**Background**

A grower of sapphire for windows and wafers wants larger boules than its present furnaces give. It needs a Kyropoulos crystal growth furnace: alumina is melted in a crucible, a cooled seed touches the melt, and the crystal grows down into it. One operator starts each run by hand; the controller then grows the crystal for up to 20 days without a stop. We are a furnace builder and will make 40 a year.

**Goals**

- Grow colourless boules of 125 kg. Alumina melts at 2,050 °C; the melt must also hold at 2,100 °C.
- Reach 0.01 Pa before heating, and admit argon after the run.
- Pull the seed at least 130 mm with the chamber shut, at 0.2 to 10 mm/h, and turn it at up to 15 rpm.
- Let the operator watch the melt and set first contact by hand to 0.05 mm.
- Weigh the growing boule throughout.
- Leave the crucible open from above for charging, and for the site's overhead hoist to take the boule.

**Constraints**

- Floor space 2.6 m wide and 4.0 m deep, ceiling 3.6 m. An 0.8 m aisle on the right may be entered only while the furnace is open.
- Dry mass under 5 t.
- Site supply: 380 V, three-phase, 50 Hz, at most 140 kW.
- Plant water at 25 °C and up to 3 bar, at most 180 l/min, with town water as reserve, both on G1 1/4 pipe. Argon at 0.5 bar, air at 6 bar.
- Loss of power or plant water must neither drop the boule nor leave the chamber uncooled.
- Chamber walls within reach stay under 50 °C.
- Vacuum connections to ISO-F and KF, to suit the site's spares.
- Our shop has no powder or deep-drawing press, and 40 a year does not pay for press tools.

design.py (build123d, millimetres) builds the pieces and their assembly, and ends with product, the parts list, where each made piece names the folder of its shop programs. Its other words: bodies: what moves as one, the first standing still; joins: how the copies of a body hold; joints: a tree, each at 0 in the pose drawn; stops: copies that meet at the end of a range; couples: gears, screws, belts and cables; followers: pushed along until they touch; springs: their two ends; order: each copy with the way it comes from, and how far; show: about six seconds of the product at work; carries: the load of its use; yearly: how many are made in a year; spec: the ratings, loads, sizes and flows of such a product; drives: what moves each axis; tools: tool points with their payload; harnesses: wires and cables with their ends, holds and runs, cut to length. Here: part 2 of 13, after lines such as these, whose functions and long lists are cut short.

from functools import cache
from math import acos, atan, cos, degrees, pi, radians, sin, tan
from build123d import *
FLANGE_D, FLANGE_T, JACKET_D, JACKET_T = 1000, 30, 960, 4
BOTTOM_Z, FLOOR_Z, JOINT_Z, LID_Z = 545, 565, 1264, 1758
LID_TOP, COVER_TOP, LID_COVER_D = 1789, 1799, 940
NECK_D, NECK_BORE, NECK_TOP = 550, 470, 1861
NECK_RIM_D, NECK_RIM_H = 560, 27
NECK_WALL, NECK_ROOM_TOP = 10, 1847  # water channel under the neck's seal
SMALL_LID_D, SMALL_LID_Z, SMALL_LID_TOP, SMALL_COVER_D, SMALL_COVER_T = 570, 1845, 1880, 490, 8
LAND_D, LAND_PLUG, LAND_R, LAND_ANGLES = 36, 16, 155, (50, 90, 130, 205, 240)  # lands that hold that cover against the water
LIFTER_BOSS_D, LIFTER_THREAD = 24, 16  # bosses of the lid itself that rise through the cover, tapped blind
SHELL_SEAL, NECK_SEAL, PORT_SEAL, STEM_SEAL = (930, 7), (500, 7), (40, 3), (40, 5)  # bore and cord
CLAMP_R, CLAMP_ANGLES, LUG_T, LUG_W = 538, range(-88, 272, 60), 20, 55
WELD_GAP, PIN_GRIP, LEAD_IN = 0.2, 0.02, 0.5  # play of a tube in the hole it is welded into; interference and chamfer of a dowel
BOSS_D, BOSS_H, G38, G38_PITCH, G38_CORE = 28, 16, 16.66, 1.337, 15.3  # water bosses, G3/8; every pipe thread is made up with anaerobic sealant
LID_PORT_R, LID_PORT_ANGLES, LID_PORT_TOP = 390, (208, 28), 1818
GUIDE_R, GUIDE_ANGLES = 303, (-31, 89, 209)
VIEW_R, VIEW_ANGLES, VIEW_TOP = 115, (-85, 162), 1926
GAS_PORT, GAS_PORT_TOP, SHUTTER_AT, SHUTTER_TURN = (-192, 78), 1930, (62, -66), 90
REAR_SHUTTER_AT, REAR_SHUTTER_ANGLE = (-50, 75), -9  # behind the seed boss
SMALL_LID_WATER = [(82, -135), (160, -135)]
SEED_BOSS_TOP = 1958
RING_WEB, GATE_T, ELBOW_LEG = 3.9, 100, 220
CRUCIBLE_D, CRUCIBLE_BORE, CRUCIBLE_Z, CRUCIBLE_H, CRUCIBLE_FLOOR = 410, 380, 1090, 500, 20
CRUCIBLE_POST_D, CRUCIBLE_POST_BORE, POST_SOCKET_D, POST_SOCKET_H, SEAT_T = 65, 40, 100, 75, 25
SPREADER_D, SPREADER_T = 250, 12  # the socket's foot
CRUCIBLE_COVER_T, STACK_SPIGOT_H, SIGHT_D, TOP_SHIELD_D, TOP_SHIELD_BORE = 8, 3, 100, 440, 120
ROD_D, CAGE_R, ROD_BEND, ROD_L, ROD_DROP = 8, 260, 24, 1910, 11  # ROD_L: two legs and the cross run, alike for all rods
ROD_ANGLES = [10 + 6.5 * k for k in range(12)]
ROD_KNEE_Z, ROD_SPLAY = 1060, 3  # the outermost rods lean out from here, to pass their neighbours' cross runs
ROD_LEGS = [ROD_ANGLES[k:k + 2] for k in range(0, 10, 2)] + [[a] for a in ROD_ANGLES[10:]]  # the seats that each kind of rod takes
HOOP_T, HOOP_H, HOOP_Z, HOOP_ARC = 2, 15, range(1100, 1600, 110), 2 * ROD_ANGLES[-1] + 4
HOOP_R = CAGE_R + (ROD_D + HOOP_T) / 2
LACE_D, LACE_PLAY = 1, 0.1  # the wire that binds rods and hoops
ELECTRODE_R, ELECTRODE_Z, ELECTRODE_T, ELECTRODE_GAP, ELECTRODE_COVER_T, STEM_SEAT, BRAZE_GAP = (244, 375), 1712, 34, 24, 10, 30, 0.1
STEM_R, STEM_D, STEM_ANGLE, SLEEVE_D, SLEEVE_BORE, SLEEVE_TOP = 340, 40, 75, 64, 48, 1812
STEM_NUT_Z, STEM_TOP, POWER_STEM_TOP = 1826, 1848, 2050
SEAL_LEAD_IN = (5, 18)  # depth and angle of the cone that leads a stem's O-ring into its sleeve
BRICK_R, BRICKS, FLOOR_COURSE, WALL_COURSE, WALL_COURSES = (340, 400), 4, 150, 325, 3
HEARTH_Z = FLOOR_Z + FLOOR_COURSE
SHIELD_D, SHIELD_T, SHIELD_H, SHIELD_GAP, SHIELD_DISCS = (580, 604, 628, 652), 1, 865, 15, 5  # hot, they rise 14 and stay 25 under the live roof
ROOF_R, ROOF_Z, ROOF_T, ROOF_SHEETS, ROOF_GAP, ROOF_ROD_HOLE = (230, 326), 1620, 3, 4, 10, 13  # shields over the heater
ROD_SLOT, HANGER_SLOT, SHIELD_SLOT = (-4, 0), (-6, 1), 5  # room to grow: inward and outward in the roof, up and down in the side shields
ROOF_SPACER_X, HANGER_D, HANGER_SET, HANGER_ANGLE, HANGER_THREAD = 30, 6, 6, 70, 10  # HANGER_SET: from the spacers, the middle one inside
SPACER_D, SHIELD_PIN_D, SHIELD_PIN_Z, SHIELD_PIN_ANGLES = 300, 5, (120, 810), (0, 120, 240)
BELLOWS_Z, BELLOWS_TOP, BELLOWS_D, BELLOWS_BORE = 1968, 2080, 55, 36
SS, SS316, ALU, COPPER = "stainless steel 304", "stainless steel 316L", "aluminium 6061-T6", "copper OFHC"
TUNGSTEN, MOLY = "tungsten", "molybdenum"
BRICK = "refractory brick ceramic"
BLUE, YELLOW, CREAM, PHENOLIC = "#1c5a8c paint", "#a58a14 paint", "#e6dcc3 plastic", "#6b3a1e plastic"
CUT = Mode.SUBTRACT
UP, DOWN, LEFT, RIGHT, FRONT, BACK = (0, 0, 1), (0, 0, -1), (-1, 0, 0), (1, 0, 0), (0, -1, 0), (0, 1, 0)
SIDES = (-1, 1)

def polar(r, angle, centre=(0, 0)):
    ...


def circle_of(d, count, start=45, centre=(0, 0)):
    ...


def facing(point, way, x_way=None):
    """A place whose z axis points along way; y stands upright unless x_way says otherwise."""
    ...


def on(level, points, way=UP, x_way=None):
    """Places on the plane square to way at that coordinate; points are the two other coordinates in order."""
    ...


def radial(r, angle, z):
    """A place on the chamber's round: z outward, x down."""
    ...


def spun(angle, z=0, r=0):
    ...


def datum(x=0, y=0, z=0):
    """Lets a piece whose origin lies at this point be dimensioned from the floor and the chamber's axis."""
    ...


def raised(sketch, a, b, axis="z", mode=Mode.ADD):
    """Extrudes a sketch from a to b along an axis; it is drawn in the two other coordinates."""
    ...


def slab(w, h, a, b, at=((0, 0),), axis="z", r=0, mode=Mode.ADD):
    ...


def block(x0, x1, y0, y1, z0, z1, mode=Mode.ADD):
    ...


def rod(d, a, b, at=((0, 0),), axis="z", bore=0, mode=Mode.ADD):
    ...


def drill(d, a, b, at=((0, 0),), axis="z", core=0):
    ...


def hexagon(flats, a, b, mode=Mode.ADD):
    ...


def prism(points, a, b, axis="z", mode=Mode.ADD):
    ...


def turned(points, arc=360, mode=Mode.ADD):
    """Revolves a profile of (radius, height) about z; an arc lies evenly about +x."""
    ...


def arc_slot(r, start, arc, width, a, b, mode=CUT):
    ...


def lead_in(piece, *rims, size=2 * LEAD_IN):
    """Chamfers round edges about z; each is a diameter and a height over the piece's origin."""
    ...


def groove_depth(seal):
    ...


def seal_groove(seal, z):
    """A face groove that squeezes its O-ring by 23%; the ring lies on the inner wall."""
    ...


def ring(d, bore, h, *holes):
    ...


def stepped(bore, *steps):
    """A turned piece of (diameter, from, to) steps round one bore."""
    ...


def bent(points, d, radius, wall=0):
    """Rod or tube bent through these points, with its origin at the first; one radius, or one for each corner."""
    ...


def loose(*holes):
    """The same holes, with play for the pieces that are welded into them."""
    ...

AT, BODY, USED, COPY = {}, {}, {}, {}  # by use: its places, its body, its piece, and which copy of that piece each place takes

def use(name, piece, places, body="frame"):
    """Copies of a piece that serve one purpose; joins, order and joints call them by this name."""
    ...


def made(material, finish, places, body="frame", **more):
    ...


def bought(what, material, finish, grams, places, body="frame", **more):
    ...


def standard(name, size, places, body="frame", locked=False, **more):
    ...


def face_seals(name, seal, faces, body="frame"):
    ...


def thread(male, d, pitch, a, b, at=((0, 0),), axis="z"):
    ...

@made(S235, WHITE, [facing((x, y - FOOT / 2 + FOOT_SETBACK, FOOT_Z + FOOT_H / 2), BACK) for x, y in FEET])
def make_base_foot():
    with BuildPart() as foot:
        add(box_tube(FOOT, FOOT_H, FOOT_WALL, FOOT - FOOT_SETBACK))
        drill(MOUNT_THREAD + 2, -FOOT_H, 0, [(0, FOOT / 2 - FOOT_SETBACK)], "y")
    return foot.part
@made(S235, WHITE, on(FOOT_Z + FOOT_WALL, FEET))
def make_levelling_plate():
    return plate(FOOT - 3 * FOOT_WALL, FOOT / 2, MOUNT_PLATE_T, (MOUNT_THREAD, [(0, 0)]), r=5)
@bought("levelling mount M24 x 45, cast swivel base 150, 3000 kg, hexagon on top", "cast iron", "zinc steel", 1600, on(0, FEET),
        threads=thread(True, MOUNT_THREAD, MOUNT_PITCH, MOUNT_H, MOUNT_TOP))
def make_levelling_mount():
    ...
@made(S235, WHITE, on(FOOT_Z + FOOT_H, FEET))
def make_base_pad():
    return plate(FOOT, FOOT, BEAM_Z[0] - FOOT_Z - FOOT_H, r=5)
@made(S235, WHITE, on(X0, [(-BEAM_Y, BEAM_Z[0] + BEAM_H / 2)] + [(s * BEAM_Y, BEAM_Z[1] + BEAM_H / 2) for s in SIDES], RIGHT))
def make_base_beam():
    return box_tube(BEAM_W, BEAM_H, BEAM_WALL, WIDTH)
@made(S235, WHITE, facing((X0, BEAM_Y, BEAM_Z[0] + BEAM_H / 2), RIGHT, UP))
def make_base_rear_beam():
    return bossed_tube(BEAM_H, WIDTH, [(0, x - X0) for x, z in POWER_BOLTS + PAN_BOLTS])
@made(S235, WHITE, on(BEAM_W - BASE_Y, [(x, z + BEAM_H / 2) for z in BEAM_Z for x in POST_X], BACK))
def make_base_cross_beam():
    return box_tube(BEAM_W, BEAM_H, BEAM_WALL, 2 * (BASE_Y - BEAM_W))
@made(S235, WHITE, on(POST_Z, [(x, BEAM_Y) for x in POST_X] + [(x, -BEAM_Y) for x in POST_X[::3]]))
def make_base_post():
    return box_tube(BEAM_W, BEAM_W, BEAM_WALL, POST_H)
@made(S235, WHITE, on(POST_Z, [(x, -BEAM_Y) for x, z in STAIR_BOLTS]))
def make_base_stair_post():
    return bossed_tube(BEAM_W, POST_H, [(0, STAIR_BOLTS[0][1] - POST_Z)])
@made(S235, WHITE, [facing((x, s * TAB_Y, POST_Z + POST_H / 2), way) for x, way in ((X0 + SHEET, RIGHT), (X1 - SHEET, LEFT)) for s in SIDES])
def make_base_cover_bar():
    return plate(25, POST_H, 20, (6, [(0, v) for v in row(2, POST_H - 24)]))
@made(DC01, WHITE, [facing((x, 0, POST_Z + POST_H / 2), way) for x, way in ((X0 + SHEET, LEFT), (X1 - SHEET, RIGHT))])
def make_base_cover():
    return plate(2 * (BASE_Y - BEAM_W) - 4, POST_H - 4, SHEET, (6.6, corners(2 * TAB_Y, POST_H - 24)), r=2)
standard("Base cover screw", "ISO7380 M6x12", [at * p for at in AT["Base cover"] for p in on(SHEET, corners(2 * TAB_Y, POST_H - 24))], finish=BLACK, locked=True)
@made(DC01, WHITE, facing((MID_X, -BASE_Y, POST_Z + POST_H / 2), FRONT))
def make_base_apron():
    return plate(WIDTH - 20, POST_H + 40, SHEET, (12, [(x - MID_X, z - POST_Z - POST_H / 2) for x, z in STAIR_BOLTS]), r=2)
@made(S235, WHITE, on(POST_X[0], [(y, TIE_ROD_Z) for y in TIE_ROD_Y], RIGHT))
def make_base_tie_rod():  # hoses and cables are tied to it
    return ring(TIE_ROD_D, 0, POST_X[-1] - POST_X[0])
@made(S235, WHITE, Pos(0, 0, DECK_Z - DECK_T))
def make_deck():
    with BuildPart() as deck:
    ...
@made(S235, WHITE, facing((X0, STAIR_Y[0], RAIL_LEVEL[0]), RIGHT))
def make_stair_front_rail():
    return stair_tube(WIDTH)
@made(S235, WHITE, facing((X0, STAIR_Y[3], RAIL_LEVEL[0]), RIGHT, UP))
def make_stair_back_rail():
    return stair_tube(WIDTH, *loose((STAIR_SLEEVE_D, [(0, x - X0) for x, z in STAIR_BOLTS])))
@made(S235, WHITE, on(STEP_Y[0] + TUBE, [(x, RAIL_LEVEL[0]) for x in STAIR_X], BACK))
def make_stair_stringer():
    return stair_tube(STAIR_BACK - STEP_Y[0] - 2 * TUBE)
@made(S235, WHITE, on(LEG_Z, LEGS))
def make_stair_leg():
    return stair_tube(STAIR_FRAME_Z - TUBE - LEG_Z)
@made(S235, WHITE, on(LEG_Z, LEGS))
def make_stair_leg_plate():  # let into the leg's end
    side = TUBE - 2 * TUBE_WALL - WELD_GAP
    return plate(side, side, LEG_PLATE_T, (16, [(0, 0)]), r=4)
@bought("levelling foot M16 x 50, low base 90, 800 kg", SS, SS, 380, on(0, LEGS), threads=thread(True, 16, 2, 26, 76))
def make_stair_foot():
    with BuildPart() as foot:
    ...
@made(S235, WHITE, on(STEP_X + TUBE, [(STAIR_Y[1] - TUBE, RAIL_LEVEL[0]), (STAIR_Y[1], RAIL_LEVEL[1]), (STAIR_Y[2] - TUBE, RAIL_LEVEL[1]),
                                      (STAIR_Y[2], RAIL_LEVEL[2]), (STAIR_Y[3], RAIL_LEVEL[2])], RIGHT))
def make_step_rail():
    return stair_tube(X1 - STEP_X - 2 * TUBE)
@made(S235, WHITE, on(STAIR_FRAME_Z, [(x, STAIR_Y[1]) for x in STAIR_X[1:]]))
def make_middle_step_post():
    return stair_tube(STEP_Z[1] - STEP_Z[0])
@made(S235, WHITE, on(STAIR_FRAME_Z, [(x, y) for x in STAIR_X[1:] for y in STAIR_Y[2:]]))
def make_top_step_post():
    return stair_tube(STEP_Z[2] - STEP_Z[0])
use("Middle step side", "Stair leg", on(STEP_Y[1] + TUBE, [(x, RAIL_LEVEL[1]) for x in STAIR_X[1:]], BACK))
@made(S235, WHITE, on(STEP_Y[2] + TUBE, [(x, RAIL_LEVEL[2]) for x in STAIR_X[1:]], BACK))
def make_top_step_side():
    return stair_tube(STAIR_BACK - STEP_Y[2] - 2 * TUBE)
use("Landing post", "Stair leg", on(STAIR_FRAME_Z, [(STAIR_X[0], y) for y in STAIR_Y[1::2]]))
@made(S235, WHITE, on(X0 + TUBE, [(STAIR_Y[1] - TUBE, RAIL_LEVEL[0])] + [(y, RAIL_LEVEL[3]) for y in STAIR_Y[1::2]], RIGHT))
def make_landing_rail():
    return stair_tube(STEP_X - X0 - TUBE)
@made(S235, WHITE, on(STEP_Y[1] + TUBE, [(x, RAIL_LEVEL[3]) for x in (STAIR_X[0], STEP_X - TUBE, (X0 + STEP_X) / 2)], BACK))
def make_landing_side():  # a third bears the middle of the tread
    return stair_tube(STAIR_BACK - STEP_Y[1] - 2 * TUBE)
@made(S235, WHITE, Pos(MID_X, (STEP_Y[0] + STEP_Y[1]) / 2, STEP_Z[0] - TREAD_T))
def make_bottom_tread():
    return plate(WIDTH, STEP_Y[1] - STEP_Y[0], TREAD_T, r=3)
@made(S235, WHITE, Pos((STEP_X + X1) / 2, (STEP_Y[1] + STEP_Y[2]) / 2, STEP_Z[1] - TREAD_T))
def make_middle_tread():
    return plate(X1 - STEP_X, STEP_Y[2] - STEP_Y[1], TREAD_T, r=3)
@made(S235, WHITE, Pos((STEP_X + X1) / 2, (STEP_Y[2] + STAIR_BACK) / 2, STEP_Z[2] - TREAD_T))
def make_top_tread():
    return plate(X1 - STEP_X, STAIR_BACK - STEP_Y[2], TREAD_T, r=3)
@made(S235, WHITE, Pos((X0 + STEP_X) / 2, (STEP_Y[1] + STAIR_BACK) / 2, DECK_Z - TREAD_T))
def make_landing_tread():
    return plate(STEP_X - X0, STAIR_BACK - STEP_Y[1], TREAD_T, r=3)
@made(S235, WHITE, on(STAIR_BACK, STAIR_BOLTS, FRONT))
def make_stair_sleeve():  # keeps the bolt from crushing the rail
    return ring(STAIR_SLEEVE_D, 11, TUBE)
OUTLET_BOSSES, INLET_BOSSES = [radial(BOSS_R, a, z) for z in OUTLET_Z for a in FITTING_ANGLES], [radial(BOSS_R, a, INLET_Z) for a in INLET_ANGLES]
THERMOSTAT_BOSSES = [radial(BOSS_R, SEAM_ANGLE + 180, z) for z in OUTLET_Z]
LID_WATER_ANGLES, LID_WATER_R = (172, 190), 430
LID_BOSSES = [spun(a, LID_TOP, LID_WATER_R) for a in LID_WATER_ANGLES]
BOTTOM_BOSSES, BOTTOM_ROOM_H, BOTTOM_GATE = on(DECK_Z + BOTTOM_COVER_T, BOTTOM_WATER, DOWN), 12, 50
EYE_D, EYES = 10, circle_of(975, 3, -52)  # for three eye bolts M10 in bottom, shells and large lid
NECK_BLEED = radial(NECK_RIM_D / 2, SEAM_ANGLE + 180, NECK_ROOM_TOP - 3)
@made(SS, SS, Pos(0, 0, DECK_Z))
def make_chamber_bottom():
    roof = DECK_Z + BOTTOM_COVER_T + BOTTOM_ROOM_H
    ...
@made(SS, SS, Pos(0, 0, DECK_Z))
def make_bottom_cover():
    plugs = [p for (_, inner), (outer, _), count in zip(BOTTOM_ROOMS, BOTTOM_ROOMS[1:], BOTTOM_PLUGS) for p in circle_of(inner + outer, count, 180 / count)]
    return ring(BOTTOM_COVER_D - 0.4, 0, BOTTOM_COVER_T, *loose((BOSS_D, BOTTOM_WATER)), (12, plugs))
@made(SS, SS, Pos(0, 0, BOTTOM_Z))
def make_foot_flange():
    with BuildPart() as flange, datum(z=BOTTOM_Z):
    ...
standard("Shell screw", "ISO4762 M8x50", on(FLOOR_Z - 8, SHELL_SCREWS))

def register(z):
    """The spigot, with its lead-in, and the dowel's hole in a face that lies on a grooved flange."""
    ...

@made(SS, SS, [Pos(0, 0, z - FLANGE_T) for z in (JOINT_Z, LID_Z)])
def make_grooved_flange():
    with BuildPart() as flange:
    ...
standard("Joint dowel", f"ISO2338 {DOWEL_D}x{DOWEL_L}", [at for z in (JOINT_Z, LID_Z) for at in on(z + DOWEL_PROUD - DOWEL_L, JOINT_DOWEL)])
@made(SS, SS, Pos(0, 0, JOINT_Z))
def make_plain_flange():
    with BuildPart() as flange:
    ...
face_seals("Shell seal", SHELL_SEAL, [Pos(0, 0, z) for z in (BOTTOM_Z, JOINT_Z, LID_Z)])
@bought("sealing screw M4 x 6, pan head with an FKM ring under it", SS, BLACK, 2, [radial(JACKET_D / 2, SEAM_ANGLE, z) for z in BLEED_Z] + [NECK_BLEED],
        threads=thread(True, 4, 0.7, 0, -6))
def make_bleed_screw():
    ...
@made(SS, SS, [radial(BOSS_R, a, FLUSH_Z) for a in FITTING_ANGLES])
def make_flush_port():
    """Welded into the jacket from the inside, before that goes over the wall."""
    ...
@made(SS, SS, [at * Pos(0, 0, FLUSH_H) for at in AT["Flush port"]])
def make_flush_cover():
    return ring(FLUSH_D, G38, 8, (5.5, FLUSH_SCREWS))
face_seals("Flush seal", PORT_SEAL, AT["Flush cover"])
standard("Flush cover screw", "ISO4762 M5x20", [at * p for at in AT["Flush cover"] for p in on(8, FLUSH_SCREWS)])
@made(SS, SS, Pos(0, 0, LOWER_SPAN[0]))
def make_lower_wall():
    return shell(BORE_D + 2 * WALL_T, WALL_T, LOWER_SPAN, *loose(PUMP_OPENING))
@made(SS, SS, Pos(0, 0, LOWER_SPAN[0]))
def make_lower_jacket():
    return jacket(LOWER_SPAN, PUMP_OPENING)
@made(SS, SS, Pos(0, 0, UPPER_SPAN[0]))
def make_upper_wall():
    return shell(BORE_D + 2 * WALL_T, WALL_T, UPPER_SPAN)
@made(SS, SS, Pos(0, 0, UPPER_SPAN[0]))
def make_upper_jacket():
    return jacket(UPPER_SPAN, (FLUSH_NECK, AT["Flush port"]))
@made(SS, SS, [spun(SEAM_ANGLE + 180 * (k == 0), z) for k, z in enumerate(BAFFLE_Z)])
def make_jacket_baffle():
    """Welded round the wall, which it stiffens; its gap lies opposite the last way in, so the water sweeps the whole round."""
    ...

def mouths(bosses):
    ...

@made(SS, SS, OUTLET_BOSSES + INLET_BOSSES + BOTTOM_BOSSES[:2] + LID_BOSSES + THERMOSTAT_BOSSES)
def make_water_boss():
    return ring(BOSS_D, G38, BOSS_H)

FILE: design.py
@made(SS, SS, BOTTOM_BOSSES[2:])
def make_standpipe():
    """Draws from the dome in the roof, so the air leaves first and the whole roof stays wet."""
    with BuildPart() as pipe:
        rod(BOSS_D, -BOTTOM_ROOM_H, BOSS_H, bore=G38_CORE)
        drill(G38, 0, BOSS_H)
    return pipe.part


def hose_elbow(rise, tail):
    """The thread points down from z = 0, the hose tail along +x."""
    with BuildPart() as elbow:
        rod(G38, -10, 0)
        hexagon(22, 0, 7)
        turned([(0, 7), (9.5, 7), (9.5, rise + 10, 4), (0, rise + 10)])
        rod(17, 0, tail / 2, [(0, rise - 3)], "x")
        rod(13, tail / 2, tail, [(0, rise - 3)], "x")
        drill(10, -10, rise + 3)
        drill(9, 0, tail, [(0, rise - 3)], "x")
    return elbow.part


ELBOW, ELBOW_THREAD = "swivel hose elbow G3/8, tail 13", thread(True, G38, G38_PITCH, 0, -10)


@bought(ELBOW, SS, "chrome", 90, mouths(OUTLET_BOSSES + LID_BOSSES) + [at * Pos(0, 0, 8) for at in AT["Flush cover"]], threads=ELBOW_THREAD)
def make_water_elbow():
    return hose_elbow(22, 60)


use("Jacket inlet", "Water elbow", [at * spun(180) for at in mouths(INLET_BOSSES)])


@bought("bimetal temperature switch G3/8, opens at 60 C, 24 V, plug M12", "brass CW617N", "brass", 70, mouths(THERMOSTAT_BOSSES), threads=ELBOW_THREAD)
def make_jacket_thermostat():  # the heater's second cut-out
    return stepped(0, (10, -24, -10), (G38, -10, 0), (24, 0, 22), (12, 22, 34))


# ---- Six swing-bolt clamps at each of the two joints

CLAMPS = [spun(a, z, CLAMP_R) for z in (JOINT_Z, LID_Z) for a in CLAMP_ANGLES]
LUG_DROP, LUG_RISE = FLANGE_T - 2, FLANGE_T - 2 - LUG_T  # undersides of the two lugs, below and above the joint


def fork():
    slab(70, LUG_W, 0, LUG_T, [(-10, 0)], r=6)
    drill(FLANGE_D, 0, LUG_T, [(-CLAMP_R, 0)])
    slab(60, 18, 0, LUG_T, [(8, 0)], r=6, mode=CUT)


@made(SS, SS, [at * Pos(0, 0, -LUG_DROP) for at in CLAMPS])
def make_pivot_lug():
    with BuildPart() as lug:
        fork()
        drill(10 - PIN_GRIP, -LUG_W, LUG_W, [(0, LUG_T / 2)], "y")
    return lug.part


@made(SS, SS, [at * Pos(0, 0, LUG_RISE) for at in CLAMPS])
def make_clamp_lug():
    with BuildPart() as lug:
        fork()
    return lug.part


@bought("swing bolt M16 x 70, eye 10", SS, SS, 140, [at * Pos(0, 0, LUG_T / 2 - LUG_DROP) for at in CLAMPS], threads=thread(True, 16, 2, 32, 70))
def make_swing_bolt():
    with BuildPart() as bolt:
        rod(28, -8.5, 8.5, axis="y")
        rod(16, 0, 70)
        drill(10, -9, 9, axis="y")
    return bolt.part


standard("Swing bolt pin", "ISO2338 10x55", [at * facing((0, -LUG_W / 2, 0), BACK) for at in AT["Swing bolt"]])


@made("stainless steel 303", "chrome", [at * Pos(0, 0, LUG_RISE + LUG_T) for at in CLAMPS])
def make_clamp_nut():
    with BuildPart() as nut:
        turned([(0, 0), (17, 0), (17, 38), (19, 40), (19, 50), (17, 52), (0, 52)])
        drill(16, 0, 28)
        drill(14, 0, 34)
        drill(6, -19, 19, [(0, 45.5)], "y")  # for a tommy bar
    return nut.part


# ======== Large lid, with its neck, four electrode sleeves and two ports

STEMS = [polar(STEM_R, a) for a in (STEM_ANGLE, 180 - STEM_ANGLE, -STEM_ANGLE, STEM_ANGLE - 180)]  # the rear two carry the current
LID_PORTS, LID_PORT_D, ISO63_BOLTS = [polar(LID_PORT_R, a) for a in LID_PORT_ANGLES], 76, circle_of(110, 4)
GUIDES = [polar(GUIDE_R, a) for a in GUIDE_ANGLES]
LID_ROOM, LID_ROOM_H = (NECK_D + 30, LID_COVER_D - 30, sum(LID_WATER_ANGLES) / 2), 10  # water room
NECK_ROOM = (NECK_BORE + 2 * NECK_WALL, NECK_D - 2 * NECK_WALL, LID_ROOM[2] - 180)
LID_HOLES = loose((SLEEVE_D, STEMS), (LID_PORT_D, LID_PORTS))


def water_room(inner, outer, angle, dam=10, r=11, bosses=()):
    """A ring with a dam across it at this angle, between inlet and outlet; its wall runs round the lifter's outer bosses."""
    with BuildSketch() as room:
        Circle(outer / 2 - r)
        Circle(inner / 2 + r, mode=CUT)
        with Locations((outer / 2, 0)):
            Rectangle(outer, dam + 2 * r, mode=CUT)
        for at in bosses:
            with Locations(spun(-angle) * Pos(at)):
                Circle(LIFTER_BOSS_D / 2 + 1 + r, mode=CUT)
        offset(amount=r)
    return Rot(0, 0, angle) * room.sketch


def lid_rooms(dam=10, gate=26, r=11):
    """Two half rings, each with a gate under the neck: the water runs through one, round the neck, and back through the other."""
    inner, outer = LID_ROOM[0] / 2 + r, LID_ROOM[1] / 2 - r
    with BuildSketch() as rooms:
        Circle(outer)
        Circle(inner, mode=CUT)
        with Locations((inner, 0)):
            Rectangle(LID_ROOM[0] - NECK_ROOM[0], dam + 2 * (gate - r))
        Rectangle(LID_ROOM[1], dam + 2 * r, mode=CUT)
        offset(amount=r)
    return Rot(0, 0, NECK_ROOM[2]) * rooms.sketch


@made(SS, SS, Pos(0, 0, LID_Z))
def make_large_lid():
    with BuildPart() as lid, datum(z=LID_Z):
        rod(FLANGE_D, LID_Z, LID_TOP, bore=NECK_BORE)
        chamfer(lid.edges().filter_by(GeomType.CIRCLE).sort_by(SortBy.RADIUS)[-2:], 1.5)
        raised(lid_rooms(), LID_TOP - LID_ROOM_H, LID_TOP, mode=CUT)
        for d, points in LID_HOLES:
            drill(d, LID_Z, LID_TOP, points)
        drill(EYE_D, LID_Z, LID_TOP, EYES)
        register(LID_Z)
    return lid.part


@made(SS, SS, Pos(0, 0, LID_TOP))
def make_large_lid_cover():
    return ring(LID_COVER_D, NECK_D + WELD_GAP, COVER_TOP - LID_TOP, *LID_HOLES, *loose((BOSS_D, [polar(LID_WATER_R, a) for a in LID_WATER_ANGLES])))


@made(SS, SS, Pos(0, 0, LID_TOP))
def make_lid_neck():
    """Hollow, with water 10 behind the bore and 9 under the seal, which stays under 60 C."""
    with BuildPart() as neck, datum(z=LID_TOP):
        rod(NECK_D, LID_TOP, NECK_TOP, bore=NECK_BORE)
        rod(NECK_RIM_D, NECK_TOP - NECK_RIM_H, NECK_TOP, bore=NECK_BORE)
        raised(water_room(*NECK_ROOM, r=9), LID_TOP, NECK_ROOM_TOP, mode=CUT)
        with Locations(NECK_BLEED):
            drill(4, -2 * NECK_WALL, 1)
        r, floor = sum(NECK_SEAL) / 2, NECK_TOP - groove_depth(NECK_SEAL)
        turned([(r - 3.2, NECK_TOP), (r - 5.4, floor, 0.8), (r + 5.4, floor, 0.8), (r + 3.2, NECK_TOP)], mode=CUT)  # a dovetail keeps the ring when the lid lifts
    return neck.part


face_seals("Neck seal", NECK_SEAL, [Pos(0, 0, NECK_TOP)])


@made(SS, SS, on(LID_Z, STEMS))
def make_electrode_sleeve():
    """The cone in its mouth is wider than the O-ring, which is slid over the stem's thread on a thin fitting sleeve."""
    top, (depth, angle) = SLEEVE_TOP - LID_Z, SEAL_LEAD_IN
    with BuildPart() as sleeve:
        turned([(SLEEVE_BORE / 2, 0), (SLEEVE_D / 2, 0), (SLEEVE_D / 2, top), (SLEEVE_BORE / 2 + depth * tan(radians(angle)), top), (SLEEVE_BORE / 2, top - depth)])
    return sleeve.part


@made(SS, SS, [spun(a, LID_PORT_TOP, LID_PORT_R) for a in LID_PORT_ANGLES])
def make_lid_port():
    """Welded to the cover from below before that is laid on, and then to the lid from the vacuum side."""
    with BuildPart() as port:
        rod(LID_PORT_D, LID_Z - LID_PORT_TOP, 0, bore=70)
        rod(130, -12, 0, bore=70)  # ISO-F63, tapped
        drill(8, -12, 0, ISO63_BOLTS)
    return port.part


def centring_ring(recess, outside):
    """An ISO or KF centring ring with its O-ring, as squeezed; the web stands on z = 0."""
    return stepped(recess - 4, (recess - 0.3, -2, RING_WEB + 2), (outside, 0, RING_WEB))


@bought("centring ring ISO63 with FKM O-ring and outer ring", SS, SS, 45, AT["Lid port"])
def make_lid_port_seal():
    return centring_ring(70, 90)


@bought("lift-plate relief valve ISO-F63, vacuum tight, opens at 15 mbar, with hood", SS, "chrome", 1500, AT["Lid port"][0] * Pos(0, 0, RING_WEB))
def make_chamber_relief_valve():
    """Opens well before the small lid's weight gives way at 37 mbar; the hood blows to the rear, away from the steps."""
    with BuildPart() as valve:
        rod(130, 0, 12)
        turned([(0, 12), (44, 12), (44, 38), (38, 46), (0, 46)])
        drill(70, 0, 4.5)
        drill(63, 0, 10)
        drill(76, 13, 40)  # the plate lies between
        drill(9, 0, 12, ISO63_BOLTS)
        slab(66, 24, -45, 0, [(0, 26)], "y", r=4, mode=CUT)
    return valve.part


@made(SS, SS, AT["Lid port"][1] * Pos(0, 0, RING_WEB))
def make_port_blank():
    with BuildPart() as blank:
        rod(130, 0, 12)  # ISO-F63
        drill(70, 0, 4.5)
        drill(9, 0, 12, ISO63_BOLTS)
    return blank.part


standard("Lid port bolt", "ISO4762 M8x30", [at * p for at in AT["Lid port"] for p in on(12 + RING_WEB, ISO63_BOLTS)])


@made(SS, "chrome", on(COVER_TOP, GUIDES), threads=thread(True, 16, 2, 19, 50))
def make_lid_guide_pin():
    with BuildPart() as pin:
        turned([(0, 0), (14, 0), (14, 15), (6.5, 15), (6.5, 19), (8, 19), (8, 50), (6.5, 52), (6.5, 84), (3, 94), (0, 94)])
    return pin.part


@made("brass C360", "brass", on(COVER_TOP + 15, GUIDES), threads=thread(False, 16, 2, 0, 30))
def make_lid_rest_nut():
    """Run up against the lid's ears, three of these break the seal after a run."""
    with BuildPart() as nut:
        rod(22, 0, 14)
        hexagon(24, 14, 30)
        drill(16, 0, 30)
    return nut.part


# ======== Small lid, which the arm picks up

VIEWS, VIEW_D, SEED_BOSS_D = [polar(VIEW_R, a) for a in VIEW_ANGLES], 60, 80
LIFTER_SCREWS = [(x, s * y) for x, y in ((145, 25), (210, 38)) for s in SIDES]
BELLOWS_SCREWS = circle_of(74, 4)
SMALL_COVER_Z = SMALL_LID_TOP - SMALL_COVER_T
SMALL_ROOM_Z, SMALL_BOSS_TOP, LANDS = SMALL_COVER_Z - LID_ROOM_H, SMALL_LID_TOP + 5, [polar(LAND_R, a) for a in LAND_ANGLES]
SMALL_LID_HOLES = loose((SEED_BOSS_D, [(0, 0)]), (VIEW_D, VIEWS), (28, [GAS_PORT]), (22, [SHUTTER_AT, REAR_SHUTTER_AT]))
SMALL_ROOM = (SEED_BOSS_D / 2, SMALL_COVER_D - 40, -47)


@made(SS, SS, Pos(0, 0, SMALL_LID_Z), "lid")
def make_small_lid():
    spigot, rim = NECK_BORE / 2 - 3, SMALL_LID_D / 2
    with BuildPart() as lid, datum(z=SMALL_LID_Z):
        turned([(0, SMALL_LID_Z), (spigot - 4, SMALL_LID_Z), (spigot, SMALL_LID_Z + 8), (spigot, NECK_TOP), (rim, NECK_TOP), (rim, SMALL_LID_TOP, 5), (0, SMALL_LID_TOP)])
        drill(SMALL_COVER_D, SMALL_COVER_Z, SMALL_LID_TOP)
        raised(water_room(*SMALL_ROOM, bosses=LIFTER_SCREWS[2:]), SMALL_ROOM_Z, SMALL_COVER_Z, mode=CUT)
        rod(LAND_D, SMALL_ROOM_Z, SMALL_COVER_Z, LANDS)
        rod(LIFTER_BOSS_D, SMALL_ROOM_Z, SMALL_LID_TOP, LIFTER_SCREWS)  # sealed to the cover by a weld from above, dressed flush
        drill(10, SMALL_LID_TOP - LIFTER_THREAD, SMALL_LID_TOP, LIFTER_SCREWS)
        for d, points in SMALL_LID_HOLES:
            drill(d, SMALL_LID_Z, SMALL_LID_TOP, points)
    return lid.part


@made(SS, SS, Pos(0, 0, SMALL_COVER_Z), "lid")
def make_small_lid_cover():
    return ring(SMALL_COVER_D - 0.4, 0, SMALL_COVER_T, *SMALL_LID_HOLES, *loose((BOSS_D, SMALL_LID_WATER), (LIFTER_BOSS_D, LIFTER_SCREWS)), (LAND_PLUG, LANDS))


use("Small lid boss", "Water boss", on(SMALL_BOSS_TOP - BOSS_H, SMALL_LID_WATER), "lid")
use("Small lid elbow", "Water elbow", on(SMALL_BOSS_TOP, SMALL_LID_WATER), "lid")


@made(SS, SS, [spun(a, NECK_TOP + 2, GUIDE_R) for a in GUIDE_ANGLES], "lid")
def make_lid_ear():
    with BuildPart() as ear:
        prism([(-25, -18), (17, -18, 12), (17, 18, 12), (-25, 18)], 0, 12)
        drill(SMALL_LID_D, 0, 12, [(-GUIDE_R, 0)])
        drill(14, 0, 12)
    return ear.part


@made(SS, SS, Pos(0, 0, SEED_BOSS_TOP), "lid")
def make_seed_boss():
    with BuildPart() as boss:
        rod(SEED_BOSS_D, SMALL_LID_Z - SEED_BOSS_TOP, -50, bore=BELLOWS_BORE)
        rod(64, -50, -12, bore=BELLOWS_BORE)
        rod(90, -12, 0, bore=BELLOWS_BORE)
        seal_groove(PORT_SEAL, 0)
        drill(5, -12, 0, BELLOWS_SCREWS)
    return boss.part


@made(SS, SS, on(VIEW_TOP, VIEWS), "lid", threads=thread(True, VIEW_D, 2, 6, -14))
def make_viewport_tube():
    with BuildPart() as tube:
        rod(VIEW_D, SMALL_LID_Z - VIEW_TOP, 6, bore=36)
        drill(52.5, 0, 6)
        seal_groove(PORT_SEAL, 0)
    return tube.part


face_seals("Viewport seal", PORT_SEAL, AT["Viewport tube"], "lid")


@bought("quartz window 52 x 8, polished", "quartz glass", "clear", 37, AT["Viewport tube"], "lid")
def make_viewport_window():
    return ring(52, 0, 8)


@made("PTFE", "white plastic", on(VIEW_TOP + 8, VIEWS), "lid")
def make_window_washer():
    return ring(52, 38, 1)


@made("stainless steel 303", "chrome", on(VIEW_TOP + 9, VIEWS), "lid", threads=thread(False, VIEW_D, 2, -21, -3))
def make_viewport_cap():
    with BuildPart() as cap:
        rod(74, -21, 7, bore=38)
        drill(VIEW_D, -21, 0)
        drill(16, -21, 7, circle_of(84, 6))  # finger flutes
    return cap.part


def kf_flange(size, length):
    """A KF25 or KF40 flange with its face on z = 0, on a stub that runs down."""
    outside, recess, tube, bore = {25: (40, 26.2, 28, 24), 40: (55, 41.2, 44.5, 40)}[size]
    back = -3 - (outside - tube) / 2 * tan(radians(15))
    turned([(bore / 2, -length), (tube / 2, -length), (tube / 2, back), (outside / 2, -3), (outside / 2, 0), (recess / 2, 0), (recess / 2, -2.5), (bore / 2, -2.5)])


@made(SS, SS, Pos(*GAS_PORT, GAS_PORT_TOP), "lid")
def make_spare_port():
    with BuildPart() as port:
        kf_flange(25, GAS_PORT_TOP - SMALL_LID_Z)
    return port.part


@bought("centring ring KF25 with FKM O-ring", SS, SS, 10, AT["Spare port"], "lid")
def make_spare_port_seal():
    return centring_ring(26.2, 38)


@bought("blank flange KF25", SS, SS, 45, facing((*GAS_PORT, GAS_PORT_TOP + RING_WEB), DOWN), "lid")
def make_spare_port_blank():
    with BuildPart() as blank:
        kf_flange(25, 6)
        rod(26, -6, -2.5)
    return blank.part


KF_SCREW_OFF = 14  # from the flanges' rim


def wing_screw():
    rod(5, -11, 9, axis="y")
    rod(11, 9, 17, axis="y")
    slab(3, 24, 13, 23, axis="y")


def kf_jaw(outside, tube):
    """Half a clamp, on the +y side; z = 0 lies midway between the flanges. One lug holds a wing screw captive, the other is tapped for the second jaw's."""
    r0, r1 = tube / 2 + 1.5, outside / 2 + 2
    flank = [(r, RING_WEB / 2 + 3 + (outside / 2 - r) * tan(radians(15))) for r in (r0, r1)]
    with BuildPart() as jaw:
        with Locations(Rot(0, 0, 90)):
            turned([(r0, 8), *flank, *[(r, -z) for r, z in flank[::-1]], (r0, -8), (r1 + 5, -8), (r1 + 5, 8)], 180)
        slab(15, 9, -8, 8, [(s * (r1 + 10.5), 4.5) for s in SIDES])  # lugs
        block(-r1 - 18, r1 + 18, 0, 1, -8, 8, CUT)
        drill(5, 0, 9, [(-outside / 2 - KF_SCREW_OFF, 0)], "y")
        with Locations((outside / 2 + KF_SCREW_OFF, 0, 0)):
            wing_screw()
    return jaw.part


def kf_threads(outside):
    x = outside / 2 + KF_SCREW_OFF
    return thread(True, 5, 0.8, 1, -11, [(x, 0)], "y") + thread(False, 5, 0.8, 1, 9, [(-x, 0)], "y")


PORT_CLAMP, PORT_CLAMP_AT = "two-jaw clamp for KF25 flanges, with two captive wing screws", AT["Spare port"][0] * spun(150, RING_WEB / 2)


@bought(PORT_CLAMP, ALU, "aluminium", 39, PORT_CLAMP_AT, "lid", threads=kf_threads(40))
def make_port_clamp_jaw():
    return kf_jaw(40, 28)


use("Port clamp right jaw", "Port clamp jaw", PORT_CLAMP_AT * spun(180), "lid")

SHUTTER_TOP, BLADE_ANGLE = SMALL_LID_TOP + 8, -137


@made(SS, SS, Pos(*SHUTTER_AT, SMALL_LID_Z), "lid")
def make_shutter_sleeve():
    with BuildPart() as sleeve, datum(z=SMALL_LID_Z):
        rod(22, SMALL_LID_Z, SHUTTER_TOP + 7, bore=10)
        drill(14.5, SHUTTER_TOP, SHUTTER_TOP + 7)
        lead_in(sleeve, (10, SHUTTER_TOP - SMALL_LID_Z), size=LEAD_IN)
        block(-1.5, 12, -1.5, 12, SHUTTER_TOP, SHUTTER_TOP + 7, CUT)  # a quarter turn for the pin
    return sleeve.part


@made(SS316, "chrome", Pos(*SHUTTER_AT, SMALL_LID_Z), "shutter", threads=thread(True, 6, 1, -10, -2))
def make_shutter_shaft():
    with BuildPart() as shaft, datum(z=SMALL_LID_Z):
        rod(6, SMALL_LID_Z - 10, SMALL_LID_Z)
        rod(9.94, SMALL_LID_Z - 0.5, SHUTTER_TOP)
        rod(14, SHUTTER_TOP, SHUTTER_TOP + 56)
        drill(10, SMALL_LID_TOP - 1, SMALL_LID_TOP + 1, core=7.6)
        drill(3 - PIN_GRIP, -7, 7, [(0, SHUTTER_TOP + 4)], "x")
        with Locations(Rot(0, 0, BLADE_ANGLE)):
            block(2.2, 4, -4, 4, SMALL_LID_Z - 10, SMALL_LID_Z - 0.5, CUT)  # flat for the blade
    return shaft.part


standard("Shutter pin", "ISO2338 3x24", facing((SHUTTER_AT[0] - 7, SHUTTER_AT[1], SHUTTER_TOP + 4), RIGHT), "shutter")
standard("Shutter seal", "ORING 7.6x1.5", Pos(*SHUTTER_AT, SMALL_LID_TOP), "shutter", material="rubber FKM")


@made(MOLY, MOLY, Pos(*SHUTTER_AT, SMALL_LID_Z - 2.5) * Rot(0, 0, BLADE_ANGLE), "shutter")
def make_shutter_blade():
    with BuildPart() as blade:
        slab(80, 18, 0, 2, [(30, 0)], r=8)
        rod(46, 0, 2, [(71, 0)])
        drill(6.1, 0, 2)
        block(2.25, 4, -4, 4, 0, 2)
    return blade.part


standard("Shutter nut", "ISO4032 M6", facing((*SHUTTER_AT, SMALL_LID_Z - 2.5), DOWN), "shutter", material=SS316)

# The second window has the same shutter, which opens the other way round, away from the seed shaft.
TO_REAR_SHUTTER = Pos(REAR_SHUTTER_AT) * spun(REAR_SHUTTER_ANGLE) * Pos(SHUTTER_AT).inverse()
use("Rear shutter sleeve", "Shutter sleeve", TO_REAR_SHUTTER * AT["Shutter sleeve"][0] * spun(-SHUTTER_TURN), "lid")

for member in ("shaft", "pin", "seal", "blade", "nut"):
    use(f"Rear shutter {member}", USED[f"Shutter {member}"], TO_REAR_SHUTTER * AT[f"Shutter {member}"][0], "rear shutter")


# ======== Electrodes and cage heater, hung from the large lid

ELECTRODE_TOP, CHANNEL_ARC = ELECTRODE_Z + ELECTRODE_T, 2 * STEM_ANGLE
LEG_ANGLES = [s * a for a in ROD_ANGLES for s in SIDES]
ROD_SEATS, HALVES = [polar(CAGE_R, a) for a in LEG_ANGLES], (0, 180)
HANGERS = [polar(HOOP_R + side * HANGER_SET, a, (ROOF_SPACER_X, 0)) for side, a in ((1, -HANGER_ANGLE), (-1, 0), (1, HANGER_ANGLE))]


@made(COPPER, "copper", [spun(a, ELECTRODE_Z) for a in (0, 180)])
def make_electrode():
    with BuildPart() as half:
        rod(2 * ELECTRODE_R[1], 0, ELECTRODE_T, bore=2 * ELECTRODE_R[0])
        block(-ELECTRODE_R[1], ELECTRODE_GAP / 2, -ELECTRODE_R[1], ELECTRODE_R[1], 0, ELECTRODE_T, CUT)
        arc_slot(STEM_R, -STEM_ANGLE, CHANNEL_ARC, 50, ELECTRODE_T - ELECTRODE_COVER_T, ELECTRODE_T)  # seat of the cover
        arc_slot(STEM_R, -STEM_ANGLE, CHANNEL_ARC, 20, 8, ELECTRODE_T)  # waterway
        drill(ROD_D, 0, ELECTRODE_T, ROD_SEATS)
        drill(HANGER_D, 0, HANGER_THREAD + 4, HANGERS)
        with Locations(*[radial(CAGE_R, a, ELECTRODE_T / 2) for a in LEG_ANGLES]):
            drill(6, -20, 0)
    return half.part


@made(COPPER, "copper", [spun(a, ELECTRODE_TOP - ELECTRODE_COVER_T) for a in (0, 180)])
def make_electrode_cover():
    with BuildPart() as cover:
        arc_slot(STEM_R, -STEM_ANGLE, CHANNEL_ARC, 49.8, 0, ELECTRODE_COVER_T, Mode.ADD)
        drill(STEM_SEAT, 0, ELECTRODE_COVER_T, STEMS[::2])
    return cover.part


def stem(top, *steps):
    spigot = STEM_SEAT - BRAZE_GAP
    with BuildPart() as piece, datum(z=ELECTRODE_TOP):
        for d, a, b in ((spigot, ELECTRODE_TOP - ELECTRODE_COVER_T, ELECTRODE_TOP), (STEM_D, ELECTRODE_TOP, STEM_TOP), *steps):
            rod(d, a, b, bore=12)
        lead_in(piece, (spigot, -ELECTRODE_COVER_T), *[(d, b - ELECTRODE_TOP) for d, a, b in steps])
        drill(G38_CORE, top - 18, top)
        drill(G38, top - 14, top)
    return piece.part


STEM_THREAD = thread(True, STEM_D, 1.5, STEM_TOP - ELECTRODE_TOP, STEM_NUT_Z - 4 - ELECTRODE_TOP)
POWER_STEM_D = 34


@made(COPPER, "copper", on(ELECTRODE_TOP, STEMS[:2]), threads=STEM_THREAD)
def make_power_stem():
    return stem(POWER_STEM_TOP, (POWER_STEM_D, STEM_TOP, POWER_STEM_TOP))


@made(COPPER, "copper", on(ELECTRODE_TOP, STEMS[2:]), threads=STEM_THREAD)
def make_water_stem():
    return stem(STEM_TOP)


@made("ceramic Al2O3", "white plastic", on(ELECTRODE_TOP, STEMS))
def make_lower_stem_insulator():
    return stepped(STEM_D + 0.4, (SLEEVE_D, 0, LID_Z - ELECTRODE_TOP), (SLEEVE_BORE - 0.4, 0, 40))


standard("Stem seal", f"ORING {STEM_SEAL[0]}x{STEM_SEAL[1]}", on(ELECTRODE_TOP + 43, STEMS), material="rubber FKM")


@made("PTFE", "black plastic", on(SLEEVE_TOP, STEMS))
def make_upper_stem_insulator():
    return stepped(STEM_D + 0.2, (SLEEVE_D - 2, 0, STEM_NUT_Z - SLEEVE_TOP), (SLEEVE_BORE - 0.2, -20, 0))


@made("brass C360", "brass", on(STEM_NUT_Z, STEMS), threads=thread(False, STEM_D, 1.5, 0, 20))
def make_stem_nut():
    with BuildPart() as nut:
        turned([(STEM_D / 2, 0), (26, 0), (26, 8), (30, 8), (30, 18), (28, 20), (STEM_D / 2, 20)])
        drill(6, 8, 20, circle_of(60, 4))  # for a hook spanner
    return nut.part


@bought("swivel hose elbow G3/8, long, tail 13", SS, "chrome", 100,
        on(POWER_STEM_TOP, STEMS[:2], UP, (*polar(1, 50), 0)) + on(STEM_TOP, STEMS[2:], UP, (*polar(1, -66), 0)), threads=ELBOW_THREAD)
def make_stem_elbow():
    return hose_elbow(32, 50)


def hairpin(k):
    """The corners of a rod with one leg in each electrode; the shorter its cross run, the deeper it hangs."""
    legs = ROD_LEGS[k]
    span = 2 * polar(CAGE_R, sum(legs) / len(legs))[0]
    low = ELECTRODE_TOP - (ROD_L - span) / 2
    foot = [(0, ROD_KNEE_Z), polar(ROD_KNEE_Z - low, ROD_SPLAY - 90, (0, ROD_KNEE_Z))] if legs == ROD_LEGS[-1] else [(0, low)]
    leg = [(0, ELECTRODE_TOP), *foot]
    return [(0, *corner) for corner in leg] + [(span, *corner) for corner in leg[::-1]]


def heater_rod(k):
    """24 rods of one length make 1.1 milliohm when hot: 417 A each and 110 kW at 11 V."""
    with BuildPart() as piece:
        add(bent(hairpin(k), ROD_D, ROD_BEND))
        chamfer(piece.edges().group_by(Axis.Z)[-1], LEAD_IN)
    return piece.part


def rod_places(k):
    """Two rods of a kind cross before the crucible's post and two behind it, one of each pair set lower; the outermost hang singly."""
    legs = ROD_LEGS[k]
    return [Pos(*polar(CAGE_R, 180 - s * left), ELECTRODE_TOP - drop) * Rot(0, 0, s * (right - left) / 2) for s in SIDES for left, right, drop in zip(legs, legs[::-1], (0, ROD_DROP))]


@made(TUNGSTEN, TUNGSTEN, rod_places(0))
def make_heater_rod_a():
    return heater_rod(0)


@made(TUNGSTEN, TUNGSTEN, rod_places(1))
def make_heater_rod_b():
    return heater_rod(1)


@made(TUNGSTEN, TUNGSTEN, rod_places(2))
def make_heater_rod_c():
    return heater_rod(2)


@made(TUNGSTEN, TUNGSTEN, rod_places(3))
def make_heater_rod_d():
    return heater_rod(3)


@made(TUNGSTEN, TUNGSTEN, rod_places(4))
def make_heater_rod_e():
    return heater_rod(4)


@made(TUNGSTEN, TUNGSTEN, rod_places(5))
def make_heater_rod_f():
    return heater_rod(5)


@made(TUNGSTEN, TUNGSTEN, [spun(a) * rod_places(6)[1] for a in HALVES])
def make_heater_rod_g():
    return heater_rod(6)


standard("Heater set screw", "ISO4026 M6x12",
         [radial(ELECTRODE_R[0], a + turn, ELECTRODE_Z + ELECTRODE_T / 2) * Rot(180, 0, 0) for turn in (0, 180) for a in LEG_ANGLES], material=SS316)


@made(TUNGSTEN, TUNGSTEN, [spun(a, z) for a in HALVES for z in HOOP_Z])
def make_heater_hoop():
    """Half a ring, so that it ties legs of one polarity only, all at one voltage."""
    with BuildPart() as hoop:
        with BuildSketch(Plane.XZ.rotated((0, 0, -HOOP_ARC / 2))), Locations((HOOP_R, 0)):
            Rectangle(HOOP_T, HOOP_H)
        revolve(axis=Axis.Z, revolution_arc=HOOP_ARC)
    return hoop.part


@bought(f"tungsten-rhenium binding wire {LACE_D}, annealed, 9 m", TUNGSTEN, TUNGSTEN, 105, [spun(a, HOOP_Z[0]) for a in HALVES], flexible=True)
def make_heater_lacing():
    """Wound along each hoop in turn: up behind a leg, over the hoop and down its outside to the next. Legs and hoop can slide in it as they grow."""
    off = LACE_D / 2 + LACE_PLAY
    inner, outer, edge = CAGE_R - ROD_D / 2 - off, HOOP_R + HOOP_T / 2 + LACE_D, HOOP_H / 2 + off
    side = degrees((ROD_D / 2 + off) / inner)
    turn = [(outer, -side, -edge), (inner, -side, -edge), (inner, side, edge), (outer, side, edge)]  # radius, angle from the leg, height
    points = []
    for k, z in enumerate(HOOP_Z):
        way = (-1) ** k
        for leg in sorted(LEG_ANGLES)[::way]:
            points += [(*polar(r, leg + way * a), z + v - HOOP_Z[0]) for r, a, v in turn]
            if leg == -way * ROD_ANGLES[0]:  # it follows the hoop across the gap for the post
                points += [(*polar(outer, -s * leg / 3), z - s * edge / 3 - HOOP_Z[0]) for s in SIDES]
    with BuildPart() as wire:
        with BuildLine() as path:
            Polyline(*points)
        with BuildSketch(Plane(points[0], z_dir=Vector(points[1]) - points[0])):
            RegularPolygon(LACE_D / 2, 6)
        sweep(path=path.line, transition=Transition.RIGHT)
    return wire.part


# ---- Roof over the heater: a pack of half rings hangs from each electrode, so it bridges no poles and leaves with the lid

ROOF_LEVELS = [ROOF_Z + ROOF_T + k * (HOOP_H + SHIELD_T) for k in range(ROOF_SHEETS)]


def roof_sheet(t):
    """All slots point at the chamber's axis: the sheet stays centred on its cold hangers while it grows 4 outward past them."""
    with BuildSketch() as slots:
        for width, (inward, outward), points in ((ROOF_ROD_HOLE, ROD_SLOT, ROD_SEATS), (HANGER_D + 0.5, HANGER_SLOT, HANGERS)):
            with Locations(*[Pos(x, y) * spun(degrees(atan(y / x)), 0, (inward + outward) / 2) for x, y in points]):
                SlotCenterToCenter(outward - inward, width)
    with BuildPart() as half:
        rod(2 * ROOF_R[1], 0, t, bore=2 * ROOF_R[0])
        block(-ROOF_R[1], ROOF_GAP / 2, -ROOF_R[1], ROOF_R[1], 0, t, CUT)
        raised(slots.sketch, 0, t, mode=CUT)
    return half.part


@made(TUNGSTEN, TUNGSTEN, [spun(a, ROOF_Z) for a in HALVES])
def make_roof_plate():
    return roof_sheet(ROOF_T)


@made(MOLY, MOLY, [spun(a, z + HOOP_H) for z in ROOF_LEVELS for a in HALVES])
def make_roof_shield():
    return roof_sheet(SHIELD_T)


use("Roof spacer", "Heater hoop", [spun(a, z + HOOP_H / 2, ROOF_SPACER_X) for z in ROOF_LEVELS for a in HALVES])


@made(MOLY, MOLY, [spun(a, ROOF_Z) * at for a in HALVES for at in on(0, HANGERS, DOWN)],
      threads=thread(True, HANGER_D, 1, ROOF_Z - ELECTRODE_Z + 2, ROOF_Z - ELECTRODE_Z - HANGER_THREAD))
def make_roof_hanger():
    return stepped(0, (HANGER_D, ROOF_Z - ELECTRODE_Z - HANGER_THREAD, 0), (2 * HANGER_D, 0, 3))


# ======== Crucible, shields and lining

CRUCIBLE_TOP = CRUCIBLE_Z + CRUCIBLE_H
STACKS = [[z + k * (SHIELD_GAP + SHIELD_T) for k in range(SHIELD_DISCS)] for z in (HEARTH_Z, CRUCIBLE_TOP + CRUCIBLE_COVER_T)]
SPACER_BORE, SHIELD_HOLE = SPACER_D - 4 * SHIELD_T, SHIELD_PIN_D + 0.5
STACK_PINS = circle_of(SPACER_BORE - SHIELD_PIN_D - 1, 3, 90)
SHIELD_PINS = [radial(SHIELD_D[-1] / 2, a, HEARTH_Z + z) for z in SHIELD_PIN_Z for a in SHIELD_PIN_ANGLES]


@made(COPPER, "copper", Pos(0, 0, FLOOR_Z))
def make_post_socket():
    """Holds the post upright. Its foot, soldered into the bottom, spreads the post's 2 kW over the whole inner water room: 50 K across the steel, 70 C on the wetted face."""
    with BuildPart() as socket:
        rod(SPREADER_D, -SPREADER_T, 0)
        rod(POST_SOCKET_D, 0, POST_SOCKET_H, bore=CRUCIBLE_POST_D + 0.2)
        lead_in(socket, (CRUCIBLE_POST_D + 0.2, POST_SOCKET_H), (SPREADER_D, -SPREADER_T), size=2)
    return socket.part


@made(TUNGSTEN, TUNGSTEN, Pos(0, 0, FLOOR_Z))
def make_crucible_post():
    """A tube, to lead little heat into the bottom."""
    top = CRUCIBLE_Z - SEAT_T - FLOOR_Z
    return stepped(CRUCIBLE_POST_BORE, (CRUCIBLE_POST_D, 0, top), (49.7, top, top + 14))


@made(TUNGSTEN, TUNGSTEN, Pos(0, 0, CRUCIBLE_Z))
def make_crucible_plate():
    with BuildPart() as seat:
        turned([(25, -SEAT_T), (70, -SEAT_T), (150, -12), (150, 0), (49.5, 0), (49.5, 3), (0, 3), (0, -10), (25, -10)])
    return seat.part


@made(TUNGSTEN, TUNGSTEN, Pos(0, 0, CRUCIBLE_Z))
def make_crucible():
    """Plain, as a notch would crack it; it is lifted empty, by tongs that spread in its bore."""
    outer, inner = CRUCIBLE_D / 2, CRUCIBLE_BORE / 2
    with BuildPart() as cup:
        turned([(0, 4), (50, 4), (50, 0), (outer, 0, 25), (outer, CRUCIBLE_H), (inner, CRUCIBLE_H), (inner, CRUCIBLE_FLOOR, 30), (0, CRUCIBLE_FLOOR)])
    return cup.part


@made(TUNGSTEN, TUNGSTEN, Pos(0, 0, CRUCIBLE_TOP))
def make_crucible_cover():
    """Its upper spigot centres the lowest spacer, and so the top shields, 10 inside the live roof."""
    return stepped(SIGHT_D, (CRUCIBLE_D, 0, CRUCIBLE_COVER_T), (CRUCIBLE_BORE - 1, -2, 0), (SPACER_BORE - 1, 0, CRUCIBLE_COVER_T + STACK_SPIGOT_H))


@made(MOLY, MOLY, [Pos(0, 0, z) for stack in STACKS for z in stack])
def make_shield_spacer():
    return ring(SPACER_D, SPACER_BORE, SHIELD_GAP)


@made(MOLY, MOLY, [Pos(0, 0, z + SHIELD_GAP) for z in STACKS[0]])
def make_bottom_shield():
    return ring(SHIELD_D[0] - 8, CRUCIBLE_POST_D + 3, SHIELD_T, (SHIELD_HOLE, STACK_PINS))


@made(MOLY, MOLY, [Pos(0, 0, z + SHIELD_GAP) for z in STACKS[1]])
def make_top_shield():
    return ring(TOP_SHIELD_D, TOP_SHIELD_BORE, SHIELD_T, (SHIELD_HOLE, STACK_PINS))


@made(MOLY, MOLY, [p for stack in STACKS for p in on(stack[-1] + SHIELD_GAP + SHIELD_T, STACK_PINS)])
def make_stack_pin():
    """Three hang through each stack of discs, just inside the spacers."""
    return stepped(0, (SHIELD_PIN_D, 10 - SHIELD_DISCS * (SHIELD_GAP + SHIELD_T), 0), (8, 0, 4))


@made(MOLY, MOLY, SHIELD_PINS)
def make_shield_pin():
    """Radial pins keep the four cylinders on one centre and let them grow; the heads stand them off the bricks."""
    return stepped(0, (SHIELD_PIN_D, (SHIELD_D[0] - SHIELD_D[-1]) / 2 - 7, 0), (7, 0, BRICK_R[0] - SHIELD_D[-1] / 2 - 4))


def side_shield(k):
    """The outer two, which rise nearly alike, carry the pins in round holes. The hotter two have upright slots."""
    with BuildSketch() as opening:
        SlotCenterToCenter(2 * SHIELD_SLOT, SHIELD_HOLE) if k < 2 else Circle(SHIELD_HOLE / 2)
    with BuildPart() as shield:
        rod(SHIELD_D[k], 0, SHIELD_H, bore=SHIELD_D[k] - 2 * SHIELD_T)
        with datum(z=HEARTH_Z), Locations(*SHIELD_PINS):
            raised(opening.sketch, -60, 20, mode=CUT)
    return shield.part


@made(TUNGSTEN, TUNGSTEN, Pos(0, 0, HEARTH_Z))
def make_side_shield_a():
    return side_shield(0)


@made(MOLY, MOLY, Pos(0, 0, HEARTH_Z))
def make_side_shield_b():
    return side_shield(1)


@made(MOLY, MOLY, Pos(0, 0, HEARTH_Z))
def make_side_shield_c():
    return side_shield(2)


@made(MOLY, MOLY, Pos(0, 0, HEARTH_Z))
def make_side_shield_d():
    return side_shield(3)


def brick(inner, height):
    with BuildPart() as sector:
        turned([(inner, 0), (BRICK_R[1], 0), (BRICK_R[1], height), (inner, height)], 360 / BRICKS - 0.5)
    return sector.part


def courses(z, height, count):
    return [spun(360 * k / BRICKS, z + n * height) for n in range(count) for k in range(BRICKS)]


@made(BRICK, CREAM, courses(FLOOR_Z, FLOOR_COURSE, 1))
def make_floor_brick():
    return brick(POST_SOCKET_D / 2 + 5, FLOOR_COURSE)


@made(BRICK, CREAM, courses(HEARTH_Z, WALL_COURSE, WALL_COURSES))
def make_wall_brick():
    return brick(BRICK_R[0], WALL_COURSE)


# ======== Pumps, behind the chamber

ISO250_D, ISO250_BOLTS, ISO250_T, SOCKET = 335, circle_of(310, 12, 15), 16, 10  # SOCKET: from a flange's face to its tube
